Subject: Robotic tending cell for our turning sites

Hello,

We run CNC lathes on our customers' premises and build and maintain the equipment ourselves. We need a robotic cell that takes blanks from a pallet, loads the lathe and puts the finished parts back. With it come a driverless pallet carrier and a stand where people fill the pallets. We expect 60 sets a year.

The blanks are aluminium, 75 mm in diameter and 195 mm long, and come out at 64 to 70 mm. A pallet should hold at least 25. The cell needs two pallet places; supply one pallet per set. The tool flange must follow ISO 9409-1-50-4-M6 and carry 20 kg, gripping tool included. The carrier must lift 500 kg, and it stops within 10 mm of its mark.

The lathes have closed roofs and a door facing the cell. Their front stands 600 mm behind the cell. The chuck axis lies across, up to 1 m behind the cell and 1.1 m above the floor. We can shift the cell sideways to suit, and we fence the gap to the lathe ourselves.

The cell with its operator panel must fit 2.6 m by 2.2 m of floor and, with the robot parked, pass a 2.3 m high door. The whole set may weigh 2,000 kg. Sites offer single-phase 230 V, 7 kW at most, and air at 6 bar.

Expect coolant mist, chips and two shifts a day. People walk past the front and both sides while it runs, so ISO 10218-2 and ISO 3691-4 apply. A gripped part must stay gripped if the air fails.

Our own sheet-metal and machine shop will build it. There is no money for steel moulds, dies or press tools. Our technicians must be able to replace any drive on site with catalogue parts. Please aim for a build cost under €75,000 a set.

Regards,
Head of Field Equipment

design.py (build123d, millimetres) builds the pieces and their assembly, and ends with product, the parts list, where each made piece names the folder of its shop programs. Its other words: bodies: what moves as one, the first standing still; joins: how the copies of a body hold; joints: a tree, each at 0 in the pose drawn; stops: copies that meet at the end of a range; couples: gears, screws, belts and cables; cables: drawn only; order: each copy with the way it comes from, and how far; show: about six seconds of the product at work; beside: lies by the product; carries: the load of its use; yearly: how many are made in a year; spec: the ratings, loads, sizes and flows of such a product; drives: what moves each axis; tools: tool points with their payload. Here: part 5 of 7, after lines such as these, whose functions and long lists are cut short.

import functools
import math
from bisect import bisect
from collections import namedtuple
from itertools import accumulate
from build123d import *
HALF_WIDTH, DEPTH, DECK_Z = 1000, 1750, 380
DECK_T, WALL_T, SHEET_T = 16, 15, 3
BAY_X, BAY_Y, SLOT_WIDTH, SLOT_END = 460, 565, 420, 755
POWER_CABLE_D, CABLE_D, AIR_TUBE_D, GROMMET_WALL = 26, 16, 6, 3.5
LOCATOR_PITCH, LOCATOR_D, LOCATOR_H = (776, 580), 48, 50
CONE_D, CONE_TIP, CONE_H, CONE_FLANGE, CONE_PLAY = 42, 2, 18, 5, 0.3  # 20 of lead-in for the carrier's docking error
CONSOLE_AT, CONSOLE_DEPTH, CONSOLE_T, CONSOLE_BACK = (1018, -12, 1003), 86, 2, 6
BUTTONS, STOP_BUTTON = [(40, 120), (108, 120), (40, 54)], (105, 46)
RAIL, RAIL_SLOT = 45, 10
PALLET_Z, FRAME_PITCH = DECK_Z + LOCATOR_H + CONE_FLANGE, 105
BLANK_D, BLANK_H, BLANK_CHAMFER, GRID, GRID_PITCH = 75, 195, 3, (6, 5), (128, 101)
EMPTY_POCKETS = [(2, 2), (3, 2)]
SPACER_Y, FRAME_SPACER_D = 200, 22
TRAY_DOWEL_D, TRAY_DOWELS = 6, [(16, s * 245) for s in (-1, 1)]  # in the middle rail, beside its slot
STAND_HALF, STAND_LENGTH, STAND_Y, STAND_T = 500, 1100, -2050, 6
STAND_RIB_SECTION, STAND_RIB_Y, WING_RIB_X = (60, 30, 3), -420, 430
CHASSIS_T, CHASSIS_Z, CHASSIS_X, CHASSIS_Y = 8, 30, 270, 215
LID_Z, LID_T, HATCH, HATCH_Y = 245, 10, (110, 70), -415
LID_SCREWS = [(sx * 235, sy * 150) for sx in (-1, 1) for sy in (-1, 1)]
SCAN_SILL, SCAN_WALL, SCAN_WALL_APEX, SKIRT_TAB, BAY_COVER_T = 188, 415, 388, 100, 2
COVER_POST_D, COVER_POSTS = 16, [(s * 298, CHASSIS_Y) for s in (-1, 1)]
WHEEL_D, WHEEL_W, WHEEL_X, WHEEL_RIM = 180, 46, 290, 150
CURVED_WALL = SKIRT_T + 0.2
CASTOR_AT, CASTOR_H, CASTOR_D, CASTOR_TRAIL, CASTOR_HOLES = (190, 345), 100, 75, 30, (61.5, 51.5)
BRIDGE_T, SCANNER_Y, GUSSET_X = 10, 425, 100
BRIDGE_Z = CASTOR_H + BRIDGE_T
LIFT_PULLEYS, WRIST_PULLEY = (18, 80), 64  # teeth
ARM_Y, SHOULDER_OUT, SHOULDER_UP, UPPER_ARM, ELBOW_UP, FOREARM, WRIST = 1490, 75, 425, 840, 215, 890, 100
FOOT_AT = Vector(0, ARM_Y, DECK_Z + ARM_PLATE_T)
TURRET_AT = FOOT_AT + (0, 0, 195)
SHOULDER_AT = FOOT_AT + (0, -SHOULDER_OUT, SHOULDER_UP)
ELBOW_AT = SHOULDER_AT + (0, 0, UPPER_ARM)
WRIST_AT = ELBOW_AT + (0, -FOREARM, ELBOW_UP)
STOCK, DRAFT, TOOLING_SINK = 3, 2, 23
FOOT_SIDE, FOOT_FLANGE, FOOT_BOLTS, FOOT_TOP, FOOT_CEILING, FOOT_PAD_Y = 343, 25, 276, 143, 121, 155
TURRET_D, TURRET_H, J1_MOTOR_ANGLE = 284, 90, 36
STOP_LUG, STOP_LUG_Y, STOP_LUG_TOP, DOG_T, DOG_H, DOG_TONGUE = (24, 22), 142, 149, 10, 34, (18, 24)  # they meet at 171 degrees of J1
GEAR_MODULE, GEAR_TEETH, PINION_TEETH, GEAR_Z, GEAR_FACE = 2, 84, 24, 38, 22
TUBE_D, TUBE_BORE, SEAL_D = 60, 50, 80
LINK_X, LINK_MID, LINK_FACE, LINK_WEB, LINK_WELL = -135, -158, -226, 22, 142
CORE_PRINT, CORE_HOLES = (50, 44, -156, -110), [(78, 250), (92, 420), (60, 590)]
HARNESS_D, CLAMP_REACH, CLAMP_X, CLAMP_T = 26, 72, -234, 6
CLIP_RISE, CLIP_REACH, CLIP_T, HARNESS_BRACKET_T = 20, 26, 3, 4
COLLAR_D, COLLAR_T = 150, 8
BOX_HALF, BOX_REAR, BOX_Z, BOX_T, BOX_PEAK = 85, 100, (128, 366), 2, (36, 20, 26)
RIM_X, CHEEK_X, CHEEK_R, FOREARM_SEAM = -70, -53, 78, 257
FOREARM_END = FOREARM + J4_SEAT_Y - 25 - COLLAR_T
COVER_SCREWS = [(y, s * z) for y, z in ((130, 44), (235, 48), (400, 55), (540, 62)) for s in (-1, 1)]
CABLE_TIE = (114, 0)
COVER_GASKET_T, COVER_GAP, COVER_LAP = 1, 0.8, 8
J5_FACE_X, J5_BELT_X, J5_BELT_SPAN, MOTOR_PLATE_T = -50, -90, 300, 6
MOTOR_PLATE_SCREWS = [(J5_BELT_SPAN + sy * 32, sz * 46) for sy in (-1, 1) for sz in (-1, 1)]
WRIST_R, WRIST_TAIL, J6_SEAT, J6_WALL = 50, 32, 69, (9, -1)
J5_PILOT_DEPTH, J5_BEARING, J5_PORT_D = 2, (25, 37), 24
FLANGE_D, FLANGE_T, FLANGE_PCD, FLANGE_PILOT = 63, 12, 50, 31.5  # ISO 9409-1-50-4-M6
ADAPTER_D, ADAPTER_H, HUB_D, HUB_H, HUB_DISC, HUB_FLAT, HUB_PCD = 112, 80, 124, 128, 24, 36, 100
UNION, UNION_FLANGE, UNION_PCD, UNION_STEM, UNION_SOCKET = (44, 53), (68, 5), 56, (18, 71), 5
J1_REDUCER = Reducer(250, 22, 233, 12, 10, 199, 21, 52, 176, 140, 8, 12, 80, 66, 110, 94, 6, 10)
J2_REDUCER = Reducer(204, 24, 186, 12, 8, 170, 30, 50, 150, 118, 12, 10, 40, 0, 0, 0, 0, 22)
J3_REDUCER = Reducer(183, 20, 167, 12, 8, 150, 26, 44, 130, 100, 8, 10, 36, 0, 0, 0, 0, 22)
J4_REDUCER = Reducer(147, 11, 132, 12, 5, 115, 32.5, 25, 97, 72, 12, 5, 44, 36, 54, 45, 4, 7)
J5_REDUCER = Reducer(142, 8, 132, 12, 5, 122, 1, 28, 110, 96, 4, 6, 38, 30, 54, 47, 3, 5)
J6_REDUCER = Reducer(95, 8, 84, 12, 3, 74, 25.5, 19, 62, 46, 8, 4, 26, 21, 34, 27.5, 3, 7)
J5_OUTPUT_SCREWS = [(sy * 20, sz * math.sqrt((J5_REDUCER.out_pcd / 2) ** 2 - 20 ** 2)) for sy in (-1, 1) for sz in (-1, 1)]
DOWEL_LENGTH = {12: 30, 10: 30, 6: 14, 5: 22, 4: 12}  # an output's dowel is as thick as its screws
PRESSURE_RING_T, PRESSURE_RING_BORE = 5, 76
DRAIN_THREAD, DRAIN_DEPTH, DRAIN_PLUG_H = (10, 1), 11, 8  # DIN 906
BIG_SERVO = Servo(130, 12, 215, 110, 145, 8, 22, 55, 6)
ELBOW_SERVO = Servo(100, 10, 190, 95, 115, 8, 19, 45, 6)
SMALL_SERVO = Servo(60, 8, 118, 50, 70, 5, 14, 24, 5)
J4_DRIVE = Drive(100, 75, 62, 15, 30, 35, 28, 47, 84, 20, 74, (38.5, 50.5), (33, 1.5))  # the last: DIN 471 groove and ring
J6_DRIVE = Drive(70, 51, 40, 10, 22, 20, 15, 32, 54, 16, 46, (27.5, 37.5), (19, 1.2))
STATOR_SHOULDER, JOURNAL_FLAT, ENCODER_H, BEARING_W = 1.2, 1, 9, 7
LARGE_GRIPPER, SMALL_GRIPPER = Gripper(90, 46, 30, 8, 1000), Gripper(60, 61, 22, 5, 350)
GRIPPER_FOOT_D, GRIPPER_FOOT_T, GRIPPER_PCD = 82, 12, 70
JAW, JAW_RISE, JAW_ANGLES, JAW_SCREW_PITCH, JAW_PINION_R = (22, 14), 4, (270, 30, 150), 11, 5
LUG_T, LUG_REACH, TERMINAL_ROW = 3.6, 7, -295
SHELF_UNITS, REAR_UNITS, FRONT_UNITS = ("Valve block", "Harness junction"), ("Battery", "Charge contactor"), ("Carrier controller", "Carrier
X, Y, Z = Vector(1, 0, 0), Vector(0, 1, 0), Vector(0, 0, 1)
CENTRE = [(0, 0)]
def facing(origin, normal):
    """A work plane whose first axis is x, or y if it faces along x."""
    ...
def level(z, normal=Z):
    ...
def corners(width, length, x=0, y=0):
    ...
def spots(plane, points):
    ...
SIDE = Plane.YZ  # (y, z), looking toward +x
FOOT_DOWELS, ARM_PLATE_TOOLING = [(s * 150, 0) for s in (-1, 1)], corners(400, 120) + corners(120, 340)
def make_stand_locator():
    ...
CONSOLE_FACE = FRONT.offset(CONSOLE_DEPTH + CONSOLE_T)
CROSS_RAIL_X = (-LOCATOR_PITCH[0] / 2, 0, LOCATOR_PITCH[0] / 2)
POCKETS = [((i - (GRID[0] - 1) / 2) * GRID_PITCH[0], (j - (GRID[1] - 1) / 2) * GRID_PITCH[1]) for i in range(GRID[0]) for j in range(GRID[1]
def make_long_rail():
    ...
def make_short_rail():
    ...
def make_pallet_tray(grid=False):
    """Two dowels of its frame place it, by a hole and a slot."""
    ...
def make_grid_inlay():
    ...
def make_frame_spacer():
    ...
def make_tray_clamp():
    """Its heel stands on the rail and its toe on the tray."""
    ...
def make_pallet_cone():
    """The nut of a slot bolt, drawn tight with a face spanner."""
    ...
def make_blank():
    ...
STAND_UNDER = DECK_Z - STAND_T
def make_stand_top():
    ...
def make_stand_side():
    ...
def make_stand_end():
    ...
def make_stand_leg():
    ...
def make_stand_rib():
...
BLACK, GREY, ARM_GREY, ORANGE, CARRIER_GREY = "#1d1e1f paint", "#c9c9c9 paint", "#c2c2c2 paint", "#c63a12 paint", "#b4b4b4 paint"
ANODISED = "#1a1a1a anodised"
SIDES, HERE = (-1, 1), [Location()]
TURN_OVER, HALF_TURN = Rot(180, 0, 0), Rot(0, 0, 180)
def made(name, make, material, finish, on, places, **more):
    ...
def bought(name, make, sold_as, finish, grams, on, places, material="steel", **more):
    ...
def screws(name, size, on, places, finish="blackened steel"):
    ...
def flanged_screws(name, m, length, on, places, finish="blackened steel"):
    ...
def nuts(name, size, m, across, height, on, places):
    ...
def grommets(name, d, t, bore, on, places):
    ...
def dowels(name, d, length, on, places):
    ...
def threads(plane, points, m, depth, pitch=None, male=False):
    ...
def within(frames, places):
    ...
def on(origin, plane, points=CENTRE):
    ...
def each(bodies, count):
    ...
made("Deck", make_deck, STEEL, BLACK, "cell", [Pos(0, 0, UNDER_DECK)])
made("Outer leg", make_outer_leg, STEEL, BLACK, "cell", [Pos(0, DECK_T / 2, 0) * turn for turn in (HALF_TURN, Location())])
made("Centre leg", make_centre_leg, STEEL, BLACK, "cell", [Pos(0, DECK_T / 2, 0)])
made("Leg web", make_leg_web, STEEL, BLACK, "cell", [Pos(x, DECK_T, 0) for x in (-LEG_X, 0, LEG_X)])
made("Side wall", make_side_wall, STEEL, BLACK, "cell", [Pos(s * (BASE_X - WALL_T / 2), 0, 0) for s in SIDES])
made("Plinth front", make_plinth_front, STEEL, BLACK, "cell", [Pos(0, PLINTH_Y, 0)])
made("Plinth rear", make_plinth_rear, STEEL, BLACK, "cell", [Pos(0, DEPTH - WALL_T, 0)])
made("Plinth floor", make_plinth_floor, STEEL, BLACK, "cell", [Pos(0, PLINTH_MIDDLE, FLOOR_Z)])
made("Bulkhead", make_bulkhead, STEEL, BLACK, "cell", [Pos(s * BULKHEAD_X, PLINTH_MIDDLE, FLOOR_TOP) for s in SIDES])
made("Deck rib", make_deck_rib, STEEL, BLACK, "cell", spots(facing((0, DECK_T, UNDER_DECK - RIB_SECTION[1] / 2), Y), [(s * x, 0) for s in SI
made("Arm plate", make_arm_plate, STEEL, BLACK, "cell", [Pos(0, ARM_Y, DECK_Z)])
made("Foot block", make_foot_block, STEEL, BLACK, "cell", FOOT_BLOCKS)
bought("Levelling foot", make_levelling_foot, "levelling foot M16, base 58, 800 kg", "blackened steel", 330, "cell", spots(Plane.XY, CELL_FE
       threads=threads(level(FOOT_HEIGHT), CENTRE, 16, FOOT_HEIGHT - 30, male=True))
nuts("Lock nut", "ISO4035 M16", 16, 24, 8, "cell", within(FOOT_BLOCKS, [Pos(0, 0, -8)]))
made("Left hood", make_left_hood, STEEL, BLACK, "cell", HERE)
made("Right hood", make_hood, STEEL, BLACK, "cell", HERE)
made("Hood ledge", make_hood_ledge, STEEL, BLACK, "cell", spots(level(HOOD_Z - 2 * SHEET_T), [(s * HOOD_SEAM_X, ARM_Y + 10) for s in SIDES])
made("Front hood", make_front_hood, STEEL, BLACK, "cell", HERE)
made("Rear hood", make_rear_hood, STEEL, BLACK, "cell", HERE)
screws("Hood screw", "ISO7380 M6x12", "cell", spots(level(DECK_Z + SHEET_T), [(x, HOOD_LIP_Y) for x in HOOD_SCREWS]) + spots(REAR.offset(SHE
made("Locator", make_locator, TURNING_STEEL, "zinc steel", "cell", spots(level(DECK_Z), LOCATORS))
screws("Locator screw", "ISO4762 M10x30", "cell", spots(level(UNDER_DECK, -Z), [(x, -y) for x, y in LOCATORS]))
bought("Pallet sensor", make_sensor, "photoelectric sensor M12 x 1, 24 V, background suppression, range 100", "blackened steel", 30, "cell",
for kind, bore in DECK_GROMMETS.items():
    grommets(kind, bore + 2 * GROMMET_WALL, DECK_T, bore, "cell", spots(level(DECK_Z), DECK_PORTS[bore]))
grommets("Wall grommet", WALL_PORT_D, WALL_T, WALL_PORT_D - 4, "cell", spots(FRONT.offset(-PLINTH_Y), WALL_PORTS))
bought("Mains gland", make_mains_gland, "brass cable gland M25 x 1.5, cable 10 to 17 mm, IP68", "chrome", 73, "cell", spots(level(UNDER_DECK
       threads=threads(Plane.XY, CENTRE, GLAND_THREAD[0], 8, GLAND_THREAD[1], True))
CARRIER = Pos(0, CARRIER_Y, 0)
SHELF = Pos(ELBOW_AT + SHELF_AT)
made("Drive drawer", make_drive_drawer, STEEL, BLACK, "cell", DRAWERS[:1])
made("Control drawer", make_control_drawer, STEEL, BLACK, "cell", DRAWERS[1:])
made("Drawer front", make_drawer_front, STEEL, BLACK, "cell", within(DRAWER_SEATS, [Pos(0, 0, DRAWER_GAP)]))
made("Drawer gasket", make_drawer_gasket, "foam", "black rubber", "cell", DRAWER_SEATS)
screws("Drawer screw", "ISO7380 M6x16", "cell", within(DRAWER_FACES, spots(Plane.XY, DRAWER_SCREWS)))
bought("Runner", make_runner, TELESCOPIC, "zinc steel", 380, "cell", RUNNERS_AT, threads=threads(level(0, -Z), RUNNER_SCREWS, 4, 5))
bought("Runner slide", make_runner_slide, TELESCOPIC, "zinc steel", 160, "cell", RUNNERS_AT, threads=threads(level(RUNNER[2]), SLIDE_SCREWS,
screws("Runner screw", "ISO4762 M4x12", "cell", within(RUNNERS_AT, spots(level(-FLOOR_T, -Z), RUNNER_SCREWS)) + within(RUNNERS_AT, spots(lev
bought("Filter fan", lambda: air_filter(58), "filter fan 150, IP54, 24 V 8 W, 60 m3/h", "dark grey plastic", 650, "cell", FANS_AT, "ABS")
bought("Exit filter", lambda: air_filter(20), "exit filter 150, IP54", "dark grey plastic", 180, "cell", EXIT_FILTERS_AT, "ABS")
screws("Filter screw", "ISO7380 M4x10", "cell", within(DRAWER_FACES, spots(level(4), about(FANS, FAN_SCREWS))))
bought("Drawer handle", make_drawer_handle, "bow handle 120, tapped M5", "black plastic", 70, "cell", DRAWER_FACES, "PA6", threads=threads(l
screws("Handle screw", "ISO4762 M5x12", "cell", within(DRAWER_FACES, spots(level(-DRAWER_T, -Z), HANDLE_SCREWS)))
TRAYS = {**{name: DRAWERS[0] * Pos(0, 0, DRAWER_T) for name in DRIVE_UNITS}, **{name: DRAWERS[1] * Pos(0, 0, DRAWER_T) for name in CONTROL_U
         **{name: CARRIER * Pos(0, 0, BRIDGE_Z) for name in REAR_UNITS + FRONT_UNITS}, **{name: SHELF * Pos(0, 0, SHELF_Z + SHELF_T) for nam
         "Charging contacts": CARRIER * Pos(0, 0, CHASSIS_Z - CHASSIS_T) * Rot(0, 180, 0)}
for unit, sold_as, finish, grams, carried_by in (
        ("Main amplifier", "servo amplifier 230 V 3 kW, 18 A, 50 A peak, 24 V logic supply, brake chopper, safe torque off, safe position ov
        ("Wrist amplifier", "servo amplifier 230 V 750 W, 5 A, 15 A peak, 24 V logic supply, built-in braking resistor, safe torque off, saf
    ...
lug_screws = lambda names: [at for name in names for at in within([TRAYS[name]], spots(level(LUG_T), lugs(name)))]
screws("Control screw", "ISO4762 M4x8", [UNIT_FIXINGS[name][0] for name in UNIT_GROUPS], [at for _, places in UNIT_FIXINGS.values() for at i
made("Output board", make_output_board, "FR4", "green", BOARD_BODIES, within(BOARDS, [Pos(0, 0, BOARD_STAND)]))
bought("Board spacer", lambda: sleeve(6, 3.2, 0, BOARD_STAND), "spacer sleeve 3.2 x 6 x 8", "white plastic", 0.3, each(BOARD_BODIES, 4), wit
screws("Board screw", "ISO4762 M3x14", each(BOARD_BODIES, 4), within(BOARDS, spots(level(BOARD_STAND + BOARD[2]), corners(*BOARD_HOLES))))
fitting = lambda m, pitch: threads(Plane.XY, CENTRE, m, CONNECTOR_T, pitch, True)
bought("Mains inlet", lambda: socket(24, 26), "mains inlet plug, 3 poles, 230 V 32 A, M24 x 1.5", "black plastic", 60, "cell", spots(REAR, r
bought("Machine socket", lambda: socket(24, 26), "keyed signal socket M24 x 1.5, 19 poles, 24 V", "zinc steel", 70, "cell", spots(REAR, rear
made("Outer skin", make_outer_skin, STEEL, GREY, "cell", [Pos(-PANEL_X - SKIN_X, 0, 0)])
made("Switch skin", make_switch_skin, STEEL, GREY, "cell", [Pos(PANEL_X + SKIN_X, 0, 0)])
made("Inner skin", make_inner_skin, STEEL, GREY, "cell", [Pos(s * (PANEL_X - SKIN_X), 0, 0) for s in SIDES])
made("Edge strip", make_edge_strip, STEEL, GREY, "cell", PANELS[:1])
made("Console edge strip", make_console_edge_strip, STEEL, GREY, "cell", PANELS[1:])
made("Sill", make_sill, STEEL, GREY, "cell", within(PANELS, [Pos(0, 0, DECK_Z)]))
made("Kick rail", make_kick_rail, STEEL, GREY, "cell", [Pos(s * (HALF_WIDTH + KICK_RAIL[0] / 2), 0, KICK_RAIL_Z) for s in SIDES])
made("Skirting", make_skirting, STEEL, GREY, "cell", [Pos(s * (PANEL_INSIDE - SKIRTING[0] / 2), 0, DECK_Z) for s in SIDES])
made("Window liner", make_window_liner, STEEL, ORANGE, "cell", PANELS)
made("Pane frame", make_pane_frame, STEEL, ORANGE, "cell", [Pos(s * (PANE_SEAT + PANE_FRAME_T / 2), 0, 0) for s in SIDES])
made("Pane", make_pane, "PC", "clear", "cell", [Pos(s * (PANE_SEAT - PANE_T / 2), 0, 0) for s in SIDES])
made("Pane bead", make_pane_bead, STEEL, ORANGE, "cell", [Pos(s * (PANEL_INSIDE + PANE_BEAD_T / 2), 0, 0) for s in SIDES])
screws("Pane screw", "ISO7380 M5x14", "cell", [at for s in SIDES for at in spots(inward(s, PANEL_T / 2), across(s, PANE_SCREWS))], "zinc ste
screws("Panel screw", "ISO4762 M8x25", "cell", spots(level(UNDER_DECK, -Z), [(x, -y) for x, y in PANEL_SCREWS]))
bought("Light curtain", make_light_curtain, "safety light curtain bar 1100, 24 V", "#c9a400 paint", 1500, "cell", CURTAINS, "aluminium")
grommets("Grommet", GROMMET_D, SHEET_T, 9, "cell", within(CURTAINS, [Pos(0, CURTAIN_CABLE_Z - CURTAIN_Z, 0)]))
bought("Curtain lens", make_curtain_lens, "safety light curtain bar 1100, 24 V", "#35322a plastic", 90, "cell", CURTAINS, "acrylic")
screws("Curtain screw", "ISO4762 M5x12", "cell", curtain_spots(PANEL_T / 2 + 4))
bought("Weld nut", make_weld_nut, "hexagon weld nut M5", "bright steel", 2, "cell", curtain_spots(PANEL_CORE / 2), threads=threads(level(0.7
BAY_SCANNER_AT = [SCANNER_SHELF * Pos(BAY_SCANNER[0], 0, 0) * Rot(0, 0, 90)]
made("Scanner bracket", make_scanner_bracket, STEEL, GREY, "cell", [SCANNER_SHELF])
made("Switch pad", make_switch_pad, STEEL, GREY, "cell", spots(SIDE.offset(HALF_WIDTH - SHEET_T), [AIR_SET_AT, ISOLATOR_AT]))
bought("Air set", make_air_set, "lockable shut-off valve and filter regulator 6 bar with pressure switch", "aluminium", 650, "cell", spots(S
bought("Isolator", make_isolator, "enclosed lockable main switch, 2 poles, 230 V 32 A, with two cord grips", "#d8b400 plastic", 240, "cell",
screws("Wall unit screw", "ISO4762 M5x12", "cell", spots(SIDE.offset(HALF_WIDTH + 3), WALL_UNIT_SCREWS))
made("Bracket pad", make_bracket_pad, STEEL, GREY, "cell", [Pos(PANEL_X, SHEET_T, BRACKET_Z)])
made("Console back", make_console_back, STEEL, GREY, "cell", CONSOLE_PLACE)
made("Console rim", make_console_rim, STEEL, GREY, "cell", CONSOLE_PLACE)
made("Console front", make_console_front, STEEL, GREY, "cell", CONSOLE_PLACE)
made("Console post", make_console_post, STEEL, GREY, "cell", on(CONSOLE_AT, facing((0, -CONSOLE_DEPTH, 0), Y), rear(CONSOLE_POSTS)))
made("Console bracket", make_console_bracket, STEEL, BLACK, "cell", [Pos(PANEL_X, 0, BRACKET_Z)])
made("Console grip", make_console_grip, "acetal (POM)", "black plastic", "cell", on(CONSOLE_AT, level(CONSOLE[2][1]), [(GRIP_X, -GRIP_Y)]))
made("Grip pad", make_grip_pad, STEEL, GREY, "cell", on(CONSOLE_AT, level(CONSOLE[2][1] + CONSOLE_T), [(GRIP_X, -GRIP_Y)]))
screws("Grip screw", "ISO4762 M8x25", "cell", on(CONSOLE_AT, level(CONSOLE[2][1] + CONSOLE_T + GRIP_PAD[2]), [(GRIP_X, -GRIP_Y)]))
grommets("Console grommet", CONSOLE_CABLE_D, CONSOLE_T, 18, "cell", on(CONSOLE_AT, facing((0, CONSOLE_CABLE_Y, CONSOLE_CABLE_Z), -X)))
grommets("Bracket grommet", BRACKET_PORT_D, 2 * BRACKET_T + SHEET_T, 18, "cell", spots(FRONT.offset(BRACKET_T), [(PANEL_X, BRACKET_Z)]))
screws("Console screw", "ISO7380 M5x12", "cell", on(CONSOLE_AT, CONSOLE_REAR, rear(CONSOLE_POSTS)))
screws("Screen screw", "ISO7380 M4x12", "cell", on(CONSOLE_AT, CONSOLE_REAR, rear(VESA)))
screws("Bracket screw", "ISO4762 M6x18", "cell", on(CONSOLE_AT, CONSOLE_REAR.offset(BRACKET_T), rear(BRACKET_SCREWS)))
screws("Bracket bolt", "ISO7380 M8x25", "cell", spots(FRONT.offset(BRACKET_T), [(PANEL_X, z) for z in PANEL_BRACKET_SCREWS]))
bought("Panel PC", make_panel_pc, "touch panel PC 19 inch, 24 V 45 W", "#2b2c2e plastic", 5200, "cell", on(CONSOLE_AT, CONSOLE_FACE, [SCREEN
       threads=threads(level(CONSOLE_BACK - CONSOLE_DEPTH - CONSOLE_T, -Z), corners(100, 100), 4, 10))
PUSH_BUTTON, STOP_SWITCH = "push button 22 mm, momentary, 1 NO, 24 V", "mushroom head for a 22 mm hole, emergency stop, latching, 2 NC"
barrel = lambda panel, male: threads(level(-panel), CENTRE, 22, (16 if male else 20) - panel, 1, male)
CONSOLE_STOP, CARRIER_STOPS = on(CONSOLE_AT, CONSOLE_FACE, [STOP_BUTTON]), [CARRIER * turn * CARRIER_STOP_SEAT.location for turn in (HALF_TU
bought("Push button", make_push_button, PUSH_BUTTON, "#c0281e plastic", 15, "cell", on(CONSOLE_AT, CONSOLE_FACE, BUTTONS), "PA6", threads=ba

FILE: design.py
bought("Button block", lambda: contact_block(CONSOLE_T), "contact block with ring nut M22 x 1", "grey plastic", 25, "cell", on(CONSOLE_AT, CONSOLE_FACE, BUTTONS + [STOP_BUTTON]), "PA6", threads=barrel(CONSOLE_T, False))
bought("Stop button", make_stop_button, STOP_SWITCH, "#c0281e plastic", 35, "cell", CONSOLE_STOP, "PA6", threads=barrel(CONSOLE_T, True))
bought("Stop collar", lambda: sleeve(60, 22.3, 0, 2), "emergency stop backing plate 60", "#d8b400 plastic", 6, "cell", CONSOLE_STOP, "PC")

# ---------------------------------------------------------------- pallet
PALLET = Pos(-BAY_X, BAY_Y, PALLET_Z)
FRAMES = [PALLET * Pos(0, 0, k * FRAME_PITCH) for k in (0, 1)]
CLAMP_SPOTS = [Pos(0, 0, RAIL) * Rot(0, 0, turn) * Pos(0, LOCATOR_PITCH[turn % 180 == 0] / 2, 0) for turn in (90, 270, 0, 180)]
SPACER_SPOTS = corners(LOCATOR_PITCH[0], 2 * SPACER_Y)
CONES = within([PALLET], spots(Plane.XY, corners(*LOCATOR_PITCH)))
made("Long rail", make_long_rail, "aluminium 6063-T6", "aluminium", "cell", within(FRAMES, [Pos(0, s * LOCATOR_PITCH[1] / 2, RAIL / 2) * Rot(0, 90, 0) for s in SIDES]))
made("Short rail", make_short_rail, "aluminium 6063-T6", "aluminium", "cell", within(FRAMES, [Pos(x, 0, RAIL / 2) * Rot(90, 0, 0) for x in CROSS_RAIL_X]))
flanged_screws("Rail screw", 8, 70, "cell", within(FRAMES, [at for s in SIDES for at in spots(facing((0, s * (LOCATOR_PITCH[1] + RAIL) / 2, RAIL / 2), Y * s), [(x, 0) for x in CROSS_RAIL_X])]))
made("Frame spacer", make_frame_spacer, ALLOY, "aluminium", "cell", within([PALLET], spots(level(RAIL), SPACER_SPOTS)))
flanged_screws("Spacer screw", 8, 60, "cell", within([PALLET], spots(level(0, -Z), SPACER_SPOTS) + spots(level(FRAME_PITCH + RAIL), SPACER_SPOTS)), "zinc steel")
dowels("Tray dowel", TRAY_DOWEL_D, 14, "cell", within(FRAMES, spots(level(RAIL - 10), TRAY_DOWELS)))

made("Pallet tray", make_pallet_tray, STEEL, "zinc steel", "cell", [FRAMES[0] * Pos(0, 0, RAIL)])
made("Grid inlay", make_grid_inlay, STEEL, "zinc steel", "cell", [FRAMES[1] * Pos(0, 0, RAIL)])
made("Tray clamp", make_tray_clamp, ALLOY, ANODISED, "cell", within(FRAMES, CLAMP_SPOTS))
screws("Tray screw", "ISO7380 M6x20", "cell", within(within(FRAMES, CLAMP_SPOTS), [Pos(0, 0, 9)]))
bought("Slot nut", make_slot_nut, "slot nut M6 for a 10 mm slot", "zinc steel", 14, "cell", within(within(FRAMES, CLAMP_SPOTS), [Rot(0, 0, 90)]),
       threads=threads(level(-1.5), CENTRE, 6, 11.5))
made("Pallet cone", make_pallet_cone, TURNING_STEEL, "zinc steel", "cell", within(CONES, [Pos(0, 0, -CONE_FLANGE)]))
bought("Cone bolt", make_slot_bolt, "slot bolt M8 for a 10 mm slot", "zinc steel", 22, "cell", within(CONES, [TURN_OVER * Rot(0, 0, 90)]), threads=threads(level(10), CENTRE, 8, 11.5, male=True))
bought("Blank", make_blank, f"sawn aluminium blank {BLANK_D} x {BLANK_H}", "#b5371f paint", 2320, "cell",
       within([PALLET], spots(level(RAIL + SHEET_T), [p for k, p in enumerate(POCKETS) if divmod(k, GRID[1]) not in EMPTY_POCKETS])), "aluminium", prop=True)

# ---------------------------------------------------------------- stand
STAND = Pos(0, STAND_Y, 0)
STAND_LOCATORS, STAND_RIB_Z = corners(*LOCATOR_PITCH, 0, STAND_Y), STAND_UNDER - STAND_RIB_SECTION[1] / 2
made("Stand top", make_stand_top, STEEL, BLACK, "cell", [STAND * Pos(0, 0, STAND_UNDER)])
made("Stand side", make_stand_side, STEEL, BLACK, "cell", [STAND * Pos(s * (STAND_HALF - STAND_T / 2), 0, 0) for s in SIDES])
made("Stand end", make_stand_end, STEEL, BLACK, "cell", [STAND * Pos(0, (STAND_T - STAND_LENGTH) / 2, 0)])
made("Stand leg", make_stand_leg, STEEL, BLACK, "cell", [STAND * Pos(0, (STAND_LENGTH - STAND_T) / 2, 0) * turn for turn in (HALF_TURN, Location())])
made("Stand rib", make_stand_rib, STEEL, BLACK, "cell", spots(facing((STAND_T - STAND_HALF, STAND_Y + STAND_RIB_Y, STAND_RIB_Z), X), CENTRE))
made("Wing rib", make_wing_rib, STEEL, BLACK, "cell", spots(facing((0, STAND_Y + STAND_RIB_Y + STAND_RIB_SECTION[0] / 2, STAND_RIB_Z), Y), [(s * WING_RIB_X, 0) for s in SIDES]))
made("Stand locator", make_stand_locator, TURNING_STEEL, "blackened steel", "cell", spots(level(DECK_Z), STAND_LOCATORS))
screws("Stand screw", "ISO4762 M10x20", "cell", spots(level(STAND_UNDER, -Z), [(x, -y) for x, y in STAND_LOCATORS]))


# ---------------------------------------------------------------- arm
# The faces that close a grease room (reducer cases and outputs, motor flanges, cable tube, link and drain plugs) are joined with liquid gasket,
# and the screws of arm and carrier go in with thread locker; neither film is drawn
def reducer(joint, r, sold_as, grams, at, bodies, servo=None):
    """Case, output and input of one bought reducer, each on the body that carries it."""
    shares = {J1_REDUCER: (0.54, 0.39, 0.07), J4_REDUCER: (0.71, 0.23, 0.06), J5_REDUCER: (0.42, 0.51, 0.07), J6_REDUCER: (0.71, 0.23, 0.06)}.get(r, (0.58, 0.385, 0.035))
    bought(f"{joint} reducer case", lambda: reducer_case(r), sold_as, ARM_GREY, grams * shares[0], bodies[0], at,
           threads=threads(level(0, -Z), WRIST_CAP_SCREWS, 4, r.flange) if r is J5_REDUCER else [])
    bought(f"{joint} reducer output", lambda: reducer_output(r), sold_as, "grey steel", grams * shares[1], bodies[1], at, threads=threads(level(r.face), output_screws(r), r.out_m, 2 * r.out_m))
    bought(f"{joint} reducer input", lambda: reducer_input(r, servo), sold_as, "bright steel", grams * shares[2], bodies[2], at,
           threads=[] if servo else threads(level(-r.depth - r.tail, -Z), input_screws(r), r.in_m, r.tail - 0.6))
    dowels(f"{joint} dowel", r.out_m, DOWEL_LENGTH[r.out_m], bodies[1], within(at, spots(level(r.face - 1.5 * r.out_m), output_dowel(r))))


def motor(name, s, sold_as, grams, at, bodies, turn=0):
    bought(f"{name} motor", lambda: servo_case(s), sold_as, "black paint", grams * 0.97, bodies[0], at, "aluminium", threads=threads(Plane.XY, servo_screws(s), s.m, s.flange) if s is SMALL_SERVO else [])
    bought(f"{name} motor shaft", lambda: servo_shaft(s), sold_as, "bright steel", grams * 0.03, bodies[1], within(at, [Rot(0, 0, turn)]), threads=threads(level(s.reach), CENTRE, s.key, 3 * s.key))


def built_in_drive(joint, d, r, sold_as, grams, at, bodies, make_shaft, screw_sizes, under_heads=0):
    """Motor, shaft, bearing, brake and encoder behind the input of the reducer at that place."""
    fixed, spinning = bodies
    start = within(at, [Pos(0, 0, -r.depth - r.tail)])
    wall, behind = within(start, [Pos(0, 0, -d.wall[0] - BEARING_W)]), within(start, [Pos(0, 0, -d.wall[1]) * TURN_OVER])
    last = within(behind, [Pos(0, 0, d.brake_h)])
    bearing, brake, encoder = f"thin section ball bearing {d.journal} x {d.bearing} x {BEARING_W}", f"spring-applied ring brake {d.brake} x {d.brake_h}, 24 V 8 W, {sold_as[1]} N m", f"absolute safety ring encoder, magnetic, bore {d.journal}, 20 bit, multi-turn"
    bought(f"{joint} stator", lambda: stator(d), sold_as[0], "copper", grams * 0.42, fixed, start)
    bought(f"{joint} rotor", lambda: rotor(d), sold_as[0], "grey steel", grams * 0.16, spinning, start)
    made(f"{joint} rotor shaft", make_shaft, TURNING_STEEL, "bright steel", spinning, start)
    screws(f"{joint} rotor screw", screw_sizes[0], spinning, within(start, spots(level(-d.drum, -Z), input_screws(r))))
    bought(f"{joint} bearing outer", lambda: bearing_ring(d.journal, d.bearing, True), bearing, "bright steel", grams * 0.016, fixed, wall, "bearing steel")
    bought(f"{joint} bearing inner", lambda: bearing_ring(d.journal, d.bearing, False), bearing, "bright steel", grams * 0.01, spinning, wall, "bearing steel")
    bought(f"{joint} brake", lambda: brake_body(d), brake, "zinc steel", grams * 0.34, fixed, behind)
    bought(f"{joint} brake disc", lambda: brake_disc(d), brake, "blackened steel", grams * 0.05, spinning, behind)
    bought(f"{joint} encoder", lambda: encoder_reader(d), encoder, "green plastic", grams * 0.03, fixed, last, "FR4")
    bought(f"{joint} encoder ring", lambda: encoder_ring(d), encoder, "blackened steel", grams * 0.03, spinning, last)
    screws(f"{joint} brake screw", screw_sizes[1], fixed, within(last, spots(level(ENCODER_H + under_heads), brake_screws(d))))
    bought(f"{joint} circlip", lambda: circlip(d), f"shaft circlip DIN 471 {d.journal} x {d.circlip[1]}", "blackened steel", round(0.0033 * d.journal ** 2, 1), spinning,
           within(last, [Pos(0, 0, ENCODER_H)]), "spring steel", flexible=True)


def case_bolts(at, r):
    return within(at, spots(level(r.flange), case_screws(r)))


def motor_bolts(at, s):
    return within(at, spots(level(-s.flange, -Z), servo_screws(s)))


BIG_MOTOR = "AC servo motor 130, 230 V 2.5 kW, 9.5 N m, 5000 rpm at most, with 24 V brake and absolute safety encoder"
made("Foot", make_foot, IRON, BLACK, "cell", [Pos(FOOT_AT)])
screws("Foot bolt", "ISO4762 M16x45", "cell", on(FOOT_AT, level(FOOT_FLANGE - 2), corners(FOOT_BOLTS, FOOT_BOLTS)))
dowels("Foot dowel", 12, 30, "cell", on(FOOT_AT, level(-20), FOOT_DOWELS))
made("Connector plate", make_connector_plate, ALLOY, "aluminium", "cell", on(FOOT_AT, FOOT_PAD_FACE))
screws("Connector screw", "ISO4762 M6x16", "cell", on(FOOT_AT, FOOT_PAD_FACE.offset(CONNECTOR_T), CONNECTOR_SCREWS))
CONNECTOR_FACE = FOOT_PAD_FACE.offset(CONNECTOR_T)
for socket_name, plug_name, connector, inserts, cable_d, ends, grams in (
        ("Arm connector", "Power plug", POWER_SOCKET, "24 B, keyed, 690 V: 9 poles of 70 A, 9 of 16 A and earth", POWER_CABLE_D, [-1], 420),
        ("Signal connector", "Signal plug", SIGNAL_SOCKET, "16 B, keyed, 50 V: six shielded encoder lines and 24 poles of 10 A", CABLE_D, SIDES, 300)):
    mated = on(FOOT_AT, CONNECTOR_FACE, [connector.at])
    bought(socket_name, functools.partial(arm_socket, connector), f"bulkhead housing with socket {inserts}", "grey paint", grams, "cell", mated, "aluminium")
    bought(plug_name, functools.partial(arm_plug, connector, cable_d, ends), f"hood with locking clip and plug {inserts}", "grey paint", grams, "cell", mated, "aluminium")
screws("Socket screw", "ISO4762 M4x10", "cell", on(FOOT_AT, CONNECTOR_FACE.offset(5), socket_screws(POWER_SOCKET) + socket_screws(SIGNAL_SOCKET)))
bought("Air fitting", lambda: socket(10, 18), "push-in bulkhead fitting M10 x 1 for 6 mm tube", "brass", 14, "cell", on(FOOT_AT, CONNECTOR_FACE, [AIR_SOCKET]), "brass", threads=fitting(10, 1))
made("Cable tube", make_cable_tube, TURNING_STEEL, "bright steel", "cell", on(FOOT_AT, level(FOOT_CEILING)))
screws("Tube screw", "ISO4762 M5x16", "cell", on(FOOT_AT, level(FOOT_CEILING - 6, -Z), TUBE_SCREWS))

J1_AT, J1_MOTOR_AT = on(TURRET_AT, level(0, -Z)), within(on(TURRET_AT, J1_MOTOR_FACE), [TURN_OVER])
IN_MESH = (180 + J1_MOTOR_ANGLE * GEAR_TEETH) / PINION_TEETH
made("Turret", make_turret, IRON, ARM_GREY, "turret", [Pos(TURRET_AT)])
reducer("J1", J1_REDUCER, "hollow cycloidal reducer 100, 36.75 to 1, 980 N m", 19500, J1_AT, ("turret", "cell", "j1 input"))
screws("J1 case screw", "ISO4762 M10x35", "turret", within(J1_AT, spots(level(J1_REDUCER.flange), [p for p in case_screws(J1_REDUCER) if p not in DOG_SCREWS])))
made("Stop dog", make_stop_dog, TURNING_STEEL, "zinc steel", "turret", within(J1_AT, [Pos(0, 0, J1_REDUCER.flange)]))
screws("Dog screw", "ISO4762 M10x45", "turret", within(J1_AT, spots(level(J1_REDUCER.flange + DOG_T), DOG_SCREWS)))
screws("J1 output screw", "ISO4762 M12x40", "cell", on(FOOT_AT, level(FOOT_CEILING, -Z), output_screws(J1_REDUCER)))
made("Centre gear", make_centre_gear, "alloy steel 42CrMo4", "bright steel", "j1 input", [Pos(TURRET_AT)])
screws("Gear screw", "ISO4762 M6x25", "j1 input", on(TURRET_AT, level(GEAR_Z + GEAR_FACE - 10), input_screws(J1_REDUCER)))
bought("J1 seal", lambda: sleeve(SEAL_D + 0.2, TUBE_D - 0.4, 0, 8), "rotary shaft seal 60 x 80 x 8", "black rubber", 32, "turret", on(TURRET_AT, level(TURRET_H - 18)), "rubber NBR")
bought("Plug seal", lambda: sleeve(14, 8.7, 0, 1), "bonded seal M8, 8.7 x 14 x 1, nitrile", "zinc steel", 0.7, "turret", on(TURRET_AT, TURRET_TOP, GREASE_PLUGS))
screws("Grease plug", "ISO7380 M8x12", "turret", on(TURRET_AT, TURRET_TOP.offset(1), GREASE_PLUGS), "zinc steel")
motor("J1", BIG_SERVO, BIG_MOTOR, 11500, J1_MOTOR_AT, ("turret", "j1 motor"), -IN_MESH)
screws("J1 motor screw", "ISO4762 M8x25", "turret", motor_bolts(J1_MOTOR_AT, BIG_SERVO))
PINION_AT = within(on(TURRET_AT, J1_MOTOR_FACE.offset(-BIG_SERVO.reach)), [Rot(0, 0, IN_MESH)])
made("Pinion", make_pinion, "alloy steel 42CrMo4", "bright steel", "j1 motor", PINION_AT)
bought("Pinion washer", lambda: sleeve(30, 6.4, -3, 0), "shaft end washer 6.4 x 30 x 3", "zinc steel", 16, "j1 motor", PINION_AT)
screws("Pinion screw", "ISO4762 M6x16", "j1 motor", within(PINION_AT, [Pos(0, 0, -3) * TURN_OVER]))

J2_AT, J2_MOTOR_AT = on(TURRET_AT, J2_CASE_FACE), within(on(TURRET_AT, J2_MOTOR_FACE), [TURN_OVER])
reducer("J2", J2_REDUCER, "cycloidal reducer 125, 161 to 1, 1225 N m", 13900, J2_AT, ("turret", "upper arm", "j2 motor"), BIG_SERVO)
screws("J2 case screw", "ISO4762 M8x40", "turret", case_bolts(J2_AT, J2_REDUCER))
motor("J2", BIG_SERVO, BIG_MOTOR, 11500, J2_MOTOR_AT, ("turret", "j2 motor"))
screws("J2 motor screw", "ISO4762 M8x25", "turret", motor_bolts(J2_MOTOR_AT, BIG_SERVO))
screws("J2 draw bolt", "ISO4762 M6x35", "j2 motor", within(J2_AT, [Pos(0, 0, shaft_end(J2_REDUCER, BIG_SERVO) + 20)]))
HOOD_AT = [Pos(TURRET_AT + J2_MOTOR_FACE.origin)]
made("Hood frame", make_hood_frame, ALLOY, ARM_GREY, "turret", HOOD_AT)
screws("Hood frame screw", "ISO4762 M6x20", "turret", on(TURRET_AT, J2_MOTOR_FACE.offset(HOOD_FRAME_T), TURRET_HOOD_SCREWS))
made("Turret hood", make_turret_hood, "ABS", ARM_GREY, "turret", HOOD_AT)
screws("Turret hood screw", "ISO7380 M4x12", "turret", within(HOOD_AT, [seat.offset(0.04).location for seat in hood_seats()]), "zinc steel")
BRACKET_TOP = TURRET_TOP.offset(HARNESS_BRACKET_T)
CLIPS, CLIP_BODIES = on(TURRET_AT, BRACKET_CLIP) + on(TURRET_AT, DRUM_CLIP) + on(ELBOW_AT, NECK_CLIP), ["turret", "turret", "elbow"]
made("Harness bracket", make_harness_bracket, STEEL, ARM_GREY, "turret", [Pos(TURRET_AT)])
screws("Harness bracket screw", "ISO4762 M6x14", "turret", on(TURRET_AT, BRACKET_TOP, HARNESS_BRACKET_SCREWS), "zinc steel")
bought("Harness clip", make_harness_clip, f"conduit clip {HARNESS_D} with a foot for M5", "grey plastic", 11, CLIP_BODIES, CLIPS, "PA6")
screws("Clip screw", "ISO4762 M5x10", CLIP_BODIES, within(CLIPS, [Pos(CLIP_REACH, 0, CLIP_T)]), "zinc steel")
bought("Drain plug", make_drain_plug, "taper screw plug DIN906 M10x1, steel, hexagon socket 5", "zinc steel", 4, ["turret", "elbow"], on(TURRET_AT, J2_DRAIN.offset(-0.5)) + on(ELBOW_AT, J3_DRAIN.offset(-0.5)),
       threads=threads(Plane.XY, CENTRE, DRAIN_THREAD[0], DRAIN_PLUG_H, DRAIN_THREAD[1], True))

made("Upper arm", make_upper_arm, CAST_ALLOY, ARM_GREY, "upper arm", [Pos(SHOULDER_AT)])
for joint, (height, gearing), make_ring in zip(("J2", "J3"), LINK_ENDS, (make_shoulder_ring, make_elbow_ring)):
    web = facing((LINK_X - LINK_WEB, 0, height), -X)
    made(f"{joint} pressure ring", make_ring, STEEL, "zinc steel", "upper arm", on(SHOULDER_AT, web))
    screws(f"{joint} output screw", "ISO4762 M10x45", "upper arm", on(SHOULDER_AT, web.offset(PRESSURE_RING_T), output_screws(gearing)))
screws("Link plug", "ISO10642 M8x18", "upper arm",
       [at for height, _ in LINK_ENDS for at in on(SHOULDER_AT, facing((LINK_X - LINK_WEB + (TOOLING_SINK - 2.24 * 8) / 2, 0, height), -X), LINK_TOOLING)], "zinc steel")
bought("Core plug", make_core_plug, "blanking plug for a 48 mm hole", "grey rubber", 15, "upper arm", on(SHOULDER_AT, SIDE, CORE_HOLES), "rubber NBR")
CAPS = [at for height, _ in LINK_ENDS for at in on(SHOULDER_AT, facing((LINK_FACE, 0, height), -X))]
made("Link cap", make_link_cap, "aluminium 5052-H32", ARM_GREY, "upper arm", CAPS)
screws("Cap screw", "ISO10642 M5x12", "upper arm", within(CAPS, spots(level(CAP_T), CAP_SCREWS)), "zinc steel")
CLAMPS_AT = [at for face in CLAMP_FACES for at in on(SHOULDER_AT, face.offset(CLAMP_T))]
made("Cable clamp", make_cable_clamp, "PA12", "grey plastic", "upper arm", within(CLAMPS_AT, [TURN_OVER]) + CLAMPS_AT)
screws("Clamp screw", "ISO4762 M5x20", "upper arm", within(CLAMPS_AT, spots(level(CLAMP_T), CLAMP_SCREWS)))
screws("Pinch screw", "ISO7380 M4x18", "upper arm", within(CLAMPS_AT, spots(level(CLAMP_T), [PINCH_SCREW])), "zinc steel")
nuts("Pinch nut", "ISO10511 M4", 4, 7, 5, "upper arm", within(CLAMPS_AT, spots(level(-CLAMP_T, -Z), [PINCH_SCREW])))

J3_AT, J3_MOTOR_AT, J4_AT = on(ELBOW_AT, J3_CASE_FACE), within(on(ELBOW_AT, J3_MOTOR_FACE), [TURN_OVER * HALF_TURN]), on(ELBOW_AT, J4_CASE_FACE)
made("Elbow", make_elbow, CAST_ALLOY, ARM_GREY, "elbow", [Pos(ELBOW_AT)])
reducer("J3", J3_REDUCER, "cycloidal reducer 60, 145 to 1, 600 N m", 8900, J3_AT, ("elbow", "upper arm", "j3 motor"), ELBOW_SERVO)
screws("J3 case screw", "ISO4762 M8x35", "elbow", case_bolts(J3_AT, J3_REDUCER))
motor("J3", ELBOW_SERVO, "AC servo motor 100, 230 V 1.5 kW, 4.9 N m, 5000 rpm at most, with 24 V brake and absolute safety encoder", 5600, J3_MOTOR_AT, ("elbow", "j3 motor"), 180)
screws("J3 motor screw", "ISO4762 M8x25", "elbow", motor_bolts(J3_MOTOR_AT, ELBOW_SERVO))
screws("J3 draw bolt", "ISO4762 M6x35", "j3 motor", within(J3_AT, [Pos(0, 0, shaft_end(J3_REDUCER, ELBOW_SERVO) + 20)]))
made("Elbow hood", make_elbow_hood, "PA12", ARM_GREY, "elbow", [Pos(ELBOW_AT + ELBOW_HOOD_FACE.origin)])
screws("Elbow hood screw", "ISO4762 M5x16", "elbow", on(ELBOW_AT, ELBOW_HOOD_FACE.offset(5), ELBOW_HOOD_SCREWS))
reducer("J4", J4_REDUCER, "hollow-shaft strain wave gear, 80 to 1, 118 N m, flange 147, bore 36, with output bearing", 4360, J4_AT, ("elbow", "forearm", "j4 rotor"))
screws("J4 case screw", "ISO4762 M5x20", "elbow", case_bolts(J4_AT, J4_REDUCER))
built_in_drive("J4", J4_DRIVE, J4_REDUCER, ("frameless torque motor 100 x 15, bore 62, 2.4 N m, 230 V 750 W", 3), 1300, J4_AT, ("elbow", "j4 rotor"), make_rotor_shaft, ("ISO4762 M4x35", "ISO4762 M3x40"))
bought("Vent plug", lambda: round_part([(0, -8), (3.1, -8), (3.5, -7), (3.5, 0), (5, 0), (5, 2), (0, 2)]), "blanking plug for a 6.6 mm hole", "grey rubber", 0.6, "elbow",
       on(ELBOW_AT, J4_AXIS.offset(BARREL_FLOOR), BARREL_VENTS), "rubber NBR")
made("Barrel gasket", make_barrel_gasket, "rubber NBR", "black rubber", "elbow", on(ELBOW_AT, BARREL_BACK))
made("Barrel cover", make_barrel_cover, SHEET_ALLOY, BLACK, "elbow", on(ELBOW_AT, BARREL_BACK.offset(COVER_GAP)))
screws("Barrel screw", "ISO7380 M6x16", "elbow", on(ELBOW_AT, BARREL_BACK.offset(COVER_GAP + BARREL_COVER_T), BARREL_SCREWS))
made("Valve shelf", make_valve_shelf, SHEET_ALLOY, BLACK, "elbow", [SHELF])
for kind, (bore, at) in zip(("Shelf grommet", "Lead grommet"), SHELF_PORTS.items()):
    grommets(kind, bore + 2 * GROMMET_WALL, SHELF_T, bore, "elbow", [TRAYS["Valve block"] * Pos(*at)])
bought("Silencer", lambda: socket(10, 18), "exhaust silencer M10 x 1 with a push-in end for 6 mm tube", "brass", 14, "elbow", [SHELF * Pos(*SHELF_EXHAUST, SHELF_Z) * TURN_OVER], "brass", threads=fitting(10, 1))
made("Box side", make_box_side, SHEET_ALLOY, BLACK, "elbow", [Pos(ELBOW_AT + X * s * (BOX_HALF - BOX_T / 2)) for s in SIDES])
made("Box back", make_box_back, SHEET_ALLOY, BLACK, "elbow", [Pos(ELBOW_AT)])
made("Box rim", make_box_rim, SHEET_ALLOY, BLACK, "elbow", [Pos(ELBOW_AT)])
made("Box gasket", make_box_gasket, "foam", "black rubber", "elbow", [Pos(ELBOW_AT)])
made("Box lid", make_box_lid, SHEET_ALLOY, BLACK, "elbow", [Pos(ELBOW_AT)])
screws("Box screw", "ISO7380 M4x10", "elbow", on(ELBOW_AT, level(BOX_Z[1]), BOX_SCREWS))

COLLAR_AT = within(J4_AT, [Pos(0, 0, J4_REDUCER.face)])
J5_AT, J5_MOTOR_AT = on(WRIST_AT, facing((RIM_X - J5_REDUCER.flange, 0, 0), X)), on(WRIST_AT, FOREARM_RIM, [(J5_BELT_SPAN, 0)])
J5_BELT_AT = on(WRIST_AT, facing((J5_BELT_X, 0, 0), X))
SMALL_MOTOR = "servo motor 60, {} V 400 W, 1.27 N m, 6000 rpm at most, with 24 V brake and absolute safety encoder"
made("Forearm collar", make_forearm_collar, ALLOY, ARM_GREY, "forearm", COLLAR_AT)
made("Forearm liner", make_liner, ALLOY, "aluminium", "forearm", within(COLLAR_AT, [Pos(0, 0, COLLAR_T + 8 - J4_LINER[2])]))
made("Forearm", make_forearm, CAST_ALLOY, ARM_GREY, "forearm", [Pos(WRIST_AT)])
screws("J4 output screw", "ISO4762 M5x30", "forearm", on(WRIST_AT, facing((0, FOREARM_END - FOREARM_WEB, 0), -Y), output_screws(J4_REDUCER)))
reducer("J5", J5_REDUCER, "strain wave reducer, flat hollow unit 32, 80 to 1, 85 N m, bore 30", 1900, J5_AT, ("forearm", "wrist", "j5 input"))
screws("J5 case screw", "ISO4762 M5x20", "forearm", within(J5_AT, spots(level(0, -Z), case_screws(J5_REDUCER))))
made("Motor plate", make_motor_plate, "aluminium 5052-H32", "aluminium", "forearm", J5_MOTOR_AT)
motor("J5", SMALL_SERVO, SMALL_MOTOR.format(230), 1700, J5_MOTOR_AT, ("forearm", "j5 motor"))
screws("J5 motor screw", "ISO4762 M5x12", "forearm", within(J5_MOTOR_AT, spots(level(MOTOR_PLATE_T), servo_screws(SMALL_SERVO))))
screws("Motor plate screw", "ISO4762 M5x16", "forearm", on(WRIST_AT, FOREARM_RIM.offset(MOTOR_PLATE_T), MOTOR_PLATE_SCREWS))
J5_PULLEY_AT = within(J5_BELT_AT, [Pos(J5_BELT_SPAN, 0, -0.5)])
bought("J5 motor pulley", lambda: pulley(WRIST_PULLEY, 3, 9, SMALL_SERVO.shaft, SMALL_SERVO.key, 13.5, 26), "timing pulley HTD 3M, 64 teeth, two flanges, bore 14, keyway", "aluminium", 95, "j5 motor", J5_PULLEY_AT, "aluminium")
screws("J5 pulley screw", "ISO7380 M5x12", "j5 motor", within(J5_PULLEY_AT, [Pos(0, 0, -5.5) * TURN_OVER]))
bought("J5 input pulley", make_wrist_pulley, "timing pulley HTD 3M, 64 teeth, two flanges, finish-bored 37 N7, six holes", "aluminium", 60, "j5 input", J5_BELT_AT, "aluminium")
for part, is_outer, grams, carried_by in (("outer", True, 14, "j5 input"), ("inner", False, 8, "wrist")):
    bought(f"J5 bearing {part}", functools.partial(bearing_ring, *J5_BEARING, is_outer), "thin section ball bearing 25 x 37 x 7, sealed", "bright steel", grams, carried_by,
           within(J5_BELT_AT, [Pos(0, 0, -BEARING_W / 2)]), "bearing steel")
screws("J5 input screw", "ISO4762 M3x12", "j5 input", within(J5_BELT_AT, spots(level(-2, -Z), input_screws(J5_REDUCER))))
bought("J5 belt", lambda: belt((WRIST_PULLEY, WRIST_PULLEY), 3, J5_BELT_SPAN, 9), "timing belt HTD 3M, 9 wide, 792 long", "black rubber", 18, "forearm", J5_BELT_AT, "rubber", flexible=True)
bought("Cable tie", make_cable_tie, "cable tie 4.8 on a stand-off screw mount", "black plastic", 3, "forearm", on(WRIST_AT, FOREARM_RIM, [CABLE_TIE]), "PA6")
screws("Tie screw", "ISO4762 M4x12", "forearm", on(WRIST_AT, FOREARM_RIM.offset(4), [CABLE_TIE]))
made("Cover gasket", make_cover_gasket, "rubber NBR", "grey rubber", "forearm", on(WRIST_AT, FOREARM_RIM))
made("Wrist cover", make_wrist_cover, "PA12", ARM_GREY, "forearm", [Pos(WRIST_AT - X * COVER_GAP)])
made("Forearm cover", make_forearm_cover, "PA12", ARM_GREY, "forearm", [Pos(WRIST_AT - X * COVER_GAP)])
screws("Cover screw", "ISO4762 M4x12", "forearm", on(WRIST_AT, FOREARM_RIM.offset(COVER_GAP + 5), COVER_SCREWS) + on(WRIST_AT, CAP_FACE.offset(5), WRIST_CAP_SCREWS))

J6_AT, FLANGE_AT = on(WRIST_AT, J6_AXIS.offset(J6_SEAT)), on(WRIST_AT, J6_AXIS.offset(WRIST - FLANGE_T))
ADAPTER_AT, HUB_AT = on(WRIST_AT, J6_AXIS.offset(WRIST)), on(WRIST_AT, J6_AXIS.offset(WRIST + ADAPTER_H))
made("Wrist body", make_wrist_body, CAST_ALLOY, ARM_GREY, "wrist", [Pos(WRIST_AT)])

screws("J5 output screw", "ISO4762 M6x70", "wrist", on(WRIST_AT, WRIST_SCREW_FACE, J5_OUTPUT_SCREWS))
made("Pulley axle", make_pulley_axle, TURNING_STEEL, "bright steel", "wrist", on(WRIST_AT, J5_FACE))
screws("Axle screw", "ISO10642 M3x10", "wrist", on(WRIST_AT, J5_FACE.offset(-0.2), AXLE_SCREWS))
made("Pulley guard", make_pulley_guard, ALLOY, "aluminium", "wrist", on(WRIST_AT, J5_FACE.offset(AXLE_SHOULDER + BEARING_W)))
reducer("J6", J6_REDUCER, "hollow-shaft strain wave gear, 50 to 1, 25 N m, flange 95, bore 21, with output bearing", 1380, J6_AT, ("wrist", "tool", "j6 rotor"))
screws("J6 case screw", "ISO4762 M3x16", "wrist", case_bolts(J6_AT, J6_REDUCER))
built_in_drive("J6", J6_DRIVE, J6_REDUCER, ("frameless torque motor 70 x 10, bore 40, 0.75 N m, 230 V 300 W", 1), 460, J6_AT, ("wrist", "j6 rotor"), make_wrist_rotor_shaft, ("ISO4762 M3x25", "ISO4762 M3x40"), HOLDER_T)
made("Tail cap", make_tail_cap, ALLOY, ARM_GREY, "wrist", on(WRIST_AT, WRIST_BACK))
screws("Tail screw", "ISO4762 M4x12", "wrist", on(WRIST_AT, WRIST_BACK.offset(5), TAIL_SCREWS))
made("Tool flange", make_tool_flange, TURNING_STEEL, "zinc steel", "tool", FLANGE_AT)
made("Liner holder", make_liner_holder, ALLOY, "aluminium", "wrist", on(WRIST_AT, facing((0, J6_BACK, 0), Y)))
made("Wrist liner", make_wrist_liner, ALLOY, "aluminium", "wrist", on(WRIST_AT, J6_AXIS.offset(-J6_BACK - 2 * HOLDER_T)))
screws("J6 output screw", "ISO4762 M4x12", "tool", within(FLANGE_AT, spots(level(FLANGE_T - 5), output_screws(J6_REDUCER))))
dowels("Flange pin", 6, 20, "tool", within(FLANGE_AT, spots(level(2), FLANGE_PIN)))
made("Tool adapter", make_tool_adapter, ALLOY, "aluminium", "tool", ADAPTER_AT)
screws("Adapter screw", "ISO4762 M6x22", "tool", within(ADAPTER_AT, spots(level(12), FLANGE_SCREWS)))
UNION_AT, UNION_UNIT = within(HUB_AT, [Pos(0, 0, -3)]), "rotary union for three air tubes of 4 mm, 8 bar, with slip ring of eight ways, 24 V 2 A, IP65"
bought("Rotary union", make_rotary_union, UNION_UNIT, "aluminium", 190, "tool", UNION_AT, "aluminium")
bought("Union stem", make_union_stem, UNION_UNIT, "bright steel", 110, "wrist", UNION_AT, "stainless steel")
screws("Union screw", "ISO4762 M4x12", "tool", within(UNION_AT, spots(level(-UNION_FLANGE[1], -Z), UNION_SCREWS)))
made("Tool hub", make_tool_hub, ALLOY, ANODISED, "tool", HUB_AT)
screws("Hub screw", "ISO4762 M6x35", "tool", within(HUB_AT, spots(level(HUB_DISC), HUB_SCREWS)))
GRIPPER_AT = [HUB_AT[0] * hub_flat(angle).location for angle in GRIPPER_ANGLES]
JAWS = [[at * Rot(0, 0, turn) * Pos(g.jaw_at, 0, g.height + JAW_RISE) for turn in JAW_ANGLES] for at, g in zip(GRIPPER_AT, GRIPPERS)]
JAW_PINIONS = [at * Pos(0, 0, g.height + JAW_RISE - JAW_SOLE) for at, g in zip(GRIPPER_AT, GRIPPERS)]
JAW_BODIES, JAW_PINION_BODIES = [[f"{which}jaw {k}" for which in ("", "second ", "third ")] for k in (1, 2, 3)], [f"jaw pinion {k}" for k in (1, 2, 3)]
for size, gripper, grams, chosen in (("Small", SMALL_GRIPPER, 480, slice(0, 1)), ("Large", LARGE_GRIPPER, 1050, slice(1, 3))):
    sold_as = f"pneumatic three-jaw centric gripper {gripper.d}, spring-closed cylinder with rack and pinion, {gripper.force} N, with two switches"
    bought(f"{size} gripper", functools.partial(gripper_body, gripper), sold_as, "#e2e2e2 paint", grams, "tool", GRIPPER_AT[chosen], "aluminium")
    bought(f"{size} jaw", functools.partial(gripper_jaw, gripper), sold_as, "blackened steel", 50, sum(JAW_BODIES[chosen], []), sum(JAWS[chosen], []), threads=threads(Plane.XY, FINGER_SCREWS, 4, 8))
    bought(f"{size} jaw pinion", make_jaw_pinion, sold_as, "blackened steel", 6, JAW_PINION_BODIES[chosen], JAW_PINIONS[chosen])
screws("Gripper screw", "ISO4762 M5x20", "tool", within(GRIPPER_AT, spots(level(GRIPPER_FOOT_T), GRIPPER_SCREWS)))
made("Small finger", make_small_finger, ALLOY, ANODISED, JAW_BODIES[0], JAWS[0])
made("Finger", make_finger, ALLOY, ANODISED, sum(JAW_BODIES[1:], []), sum(JAWS[1:], []))
screws("Finger screw", "ISO4762 M4x14", each(sum(JAW_BODIES, []), 2), within(sum(JAWS, []), spots(level(FINGER_FOOT), FINGER_SCREWS)))

# ---------------------------------------------------------------- carrier
aboard = lambda plane, points=CENTRE: within([CARRIER], spots(plane, points))
below = lambda z, points=CENTRE: aboard(level(z, -Z), [(x, -y) for x, y in points])
BOTH_ENDS = [CARRIER, CARRIER * HALF_TURN]
made("Chassis floor", make_chassis_floor, STEEL, "dark grey paint", "carrier", aboard(level(CHASSIS_Z - CHASSIS_T)))
made("Chassis side", make_chassis_side, STEEL, "dark grey paint", "carrier", aboard(Plane.XY, [(s * (CHASSIS_X - CHASSIS_T / 2), 0) for s in SIDES]))
made("Chassis end", make_chassis_end, STEEL, "dark grey paint", "carrier", aboard(Plane.XY, [(0, s * (CHASSIS_Y - CHASSIS_T / 2)) for s in SIDES]))
made("Bridge gusset", make_bridge_gusset, STEEL, "dark grey paint", "carrier", within(BOTH_ENDS[::-1], [Pos(s * GUSSET_X, 0, 0) for s in SIDES]))
made("Front bridge", make_front_bridge, STEEL, "dark grey paint", "carrier", aboard(level(CASTOR_H)))
made("Rear bridge", make_rear_bridge, STEEL, "dark grey paint", "carrier", aboard(level(CASTOR_H)))
made("Lid post", make_lid_post, STEEL, "dark grey paint", "carrier", aboard(level(CHASSIS_Z), LID_SCREWS))
made("Cover post", make_cover_post, STEEL, "dark grey paint", "carrier", within(BOTH_ENDS, spots(level(CHASSIS_Z), COVER_POSTS)))
lugs_at = lambda points: within(BOTH_ENDS, [Location((x, y, CHASSIS_Z), (0, 0, angle)) for x, y, angle in points])
made("Side skirt", make_side_skirt, "ABS", CARRIER_GREY, "carrier", BOTH_ENDS)
made("End skirt", make_end_skirt, "ABS", CARRIER_GREY, "carrier", BOTH_ENDS[1:])
made("Rear skirt", make_rear_skirt, "ABS", CARRIER_GREY, "carrier", BOTH_ENDS[:1])
made("Skirt lug", make_skirt_lug, "PA12", "grey plastic", "carrier", lugs_at(SIDE_LUGS) + lugs_at(NOSE_LUGS))
made("Corner lug", make_corner_lug, "PA12", "grey plastic", "carrier", lugs_at(CORNER_LUGS))
screws("Skirt screw", "ISO4762 M5x14", "carrier", aboard(level(CHASSIS_Z + 6), SKIRT_SCREWS))
bought("Carrier stop", lambda: round_part([(0, -18), (11, -18), (11, 0), (15, 0), (15, 12, 4), (0, 12)]), "emergency stop button 22 mm, 30 mm head, 2 NC", "#8f8f8f plastic", 30, "carrier", CARRIER_STOPS, "PA6", threads=barrel(CURVED_WALL, True))
bought("Carrier stop block", lambda: contact_block(CURVED_WALL), "contact block with ring nut M22 x 1", "grey plastic", 25, "carrier", CARRIER_STOPS, "PA6", threads=barrel(CURVED_WALL, False))
BATTERY_SWITCH = [CARRIER * BATTERY_SWITCH_SEAT.location]
bought("Battery switch", make_battery_switch, "battery isolator switch 58 V with 80 A fuse, 2 poles", "black plastic", 190, "carrier", BATTERY_SWITCH, "PA6", threads=barrel(CURVED_WALL, False))
bought("Battery knob", make_switch_knob, "lockable rotary knob for a 22 mm hole", "#c0281e plastic", 25, "carrier", BATTERY_SWITCH, "PA6", threads=barrel(CURVED_WALL, True))
made("Bay cover", make_bay_cover, SHEET_ALLOY, CARRIER_GREY, "carrier", within(BOTH_ENDS, [Pos(0, 0, SCAN_SILL)]))
made("Scan wall", make_scan_wall, SHEET_ALLOY, CARRIER_GREY, "carrier", within(BOTH_ENDS, [Pos(0, 0, SCAN_SILL + BAY_COVER_T)]))
screws("Bay screw", "ISO7380 M5x10", "carrier", within(BOTH_ENDS, spots(level(SCAN_SILL + BAY_COVER_T), COVER_POSTS)), "zinc steel")
made("Carrier lid", make_carrier_lid, "aluminium 5052-H32", CARRIER_GREY, "carrier", aboard(level(LID_Z - LID_T)))
screws("Lid screw", "ISO10642 M6x20", "carrier", aboard(level(LID_Z), LID_SCREWS), "zinc steel")
made("Hatch", make_hatch, "aluminium 5052-H32", CARRIER_GREY, "carrier", aboard(level(LID_Z - SHEET_T)))
screws("Hatch screw", "ISO10642 M3x10", "carrier", aboard(level(LID_Z), HATCH_SCREWS), "zinc steel")
SCANNERS_AT = aboard(level(BRIDGE_Z), [(0, s * SCANNER_Y) for s in SIDES])
bought("Scanner", make_scanner, "safety laser scanner 270 degrees, protective field 3 m, resolution 70 mm, scan plane 90 above its base, 24 V 4 W", "#a9a9a9 plastic", 670,
       ["carrier", "carrier", "cell"], SCANNERS_AT + BAY_SCANNER_AT, "plastic and aluminium")  # the third watches the bays

UNIT_SCREWS = lug_screws([*REAR_UNITS, *FRONT_UNITS, "Charging contacts"]) + within(PIECES["Scanner"].places, spots(level(LUG_T), SCANNER_SCREWS))
screws("Unit screw", "ISO4762 M4x10", ["carrier"] * (len(UNIT_SCREWS) - 2) + ["cell"] * 2, UNIT_SCREWS)

WHEEL_BODIES, WHEEL_DRIVE = ["left wheel", "right wheel"], "servo gearmotor 48 V 750 W, planetary 20 to 1, 43 N m, with 24 V brake and encoder"
WHEEL_DRIVES = [at for s in SIDES for at in aboard(facing((s * (CHASSIS_X - CHASSIS_T), 0, WHEEL_D / 2), X * s))]
WHEELS = within(WHEEL_DRIVES, [Pos(0, 0, WHEEL_SEAT)])
bought("Wheel drive", make_wheel_drive, WHEEL_DRIVE, "black paint", 5600, "carrier", WHEEL_DRIVES, threads=threads(Plane.XY, GEARBOX_SCREWS, 8, 14))
bought("Wheel drive output", make_wheel_drive_output, WHEEL_DRIVE, "bright steel", 700, WHEEL_BODIES, WHEEL_DRIVES, threads=threads(level(WHEEL_SEAT), WHEEL_SCREWS, 6, 11))
screws("Gearbox screw", "ISO4762 M8x20", "carrier", within(WHEEL_DRIVES, spots(level(CHASSIS_T), GEARBOX_SCREWS)))
made("Wheel hub", make_wheel_hub, ALLOY, "aluminium", WHEEL_BODIES, WHEELS)
bought("Tyre", make_tyre, "polyurethane tyre for bonding 180 x 46, bore 150, 400 kg", "dark grey rubber", 750, WHEEL_BODIES, WHEELS, "polyurethane")
screws("Wheel screw", "ISO4762 M6x20", each(WHEEL_BODIES, 6), within(WHEELS, spots(level(12), WHEEL_SCREWS)))
made("Wheel cap", make_wheel_cap, "PA12", CARRIER_GREY, WHEEL_BODIES, WHEELS)
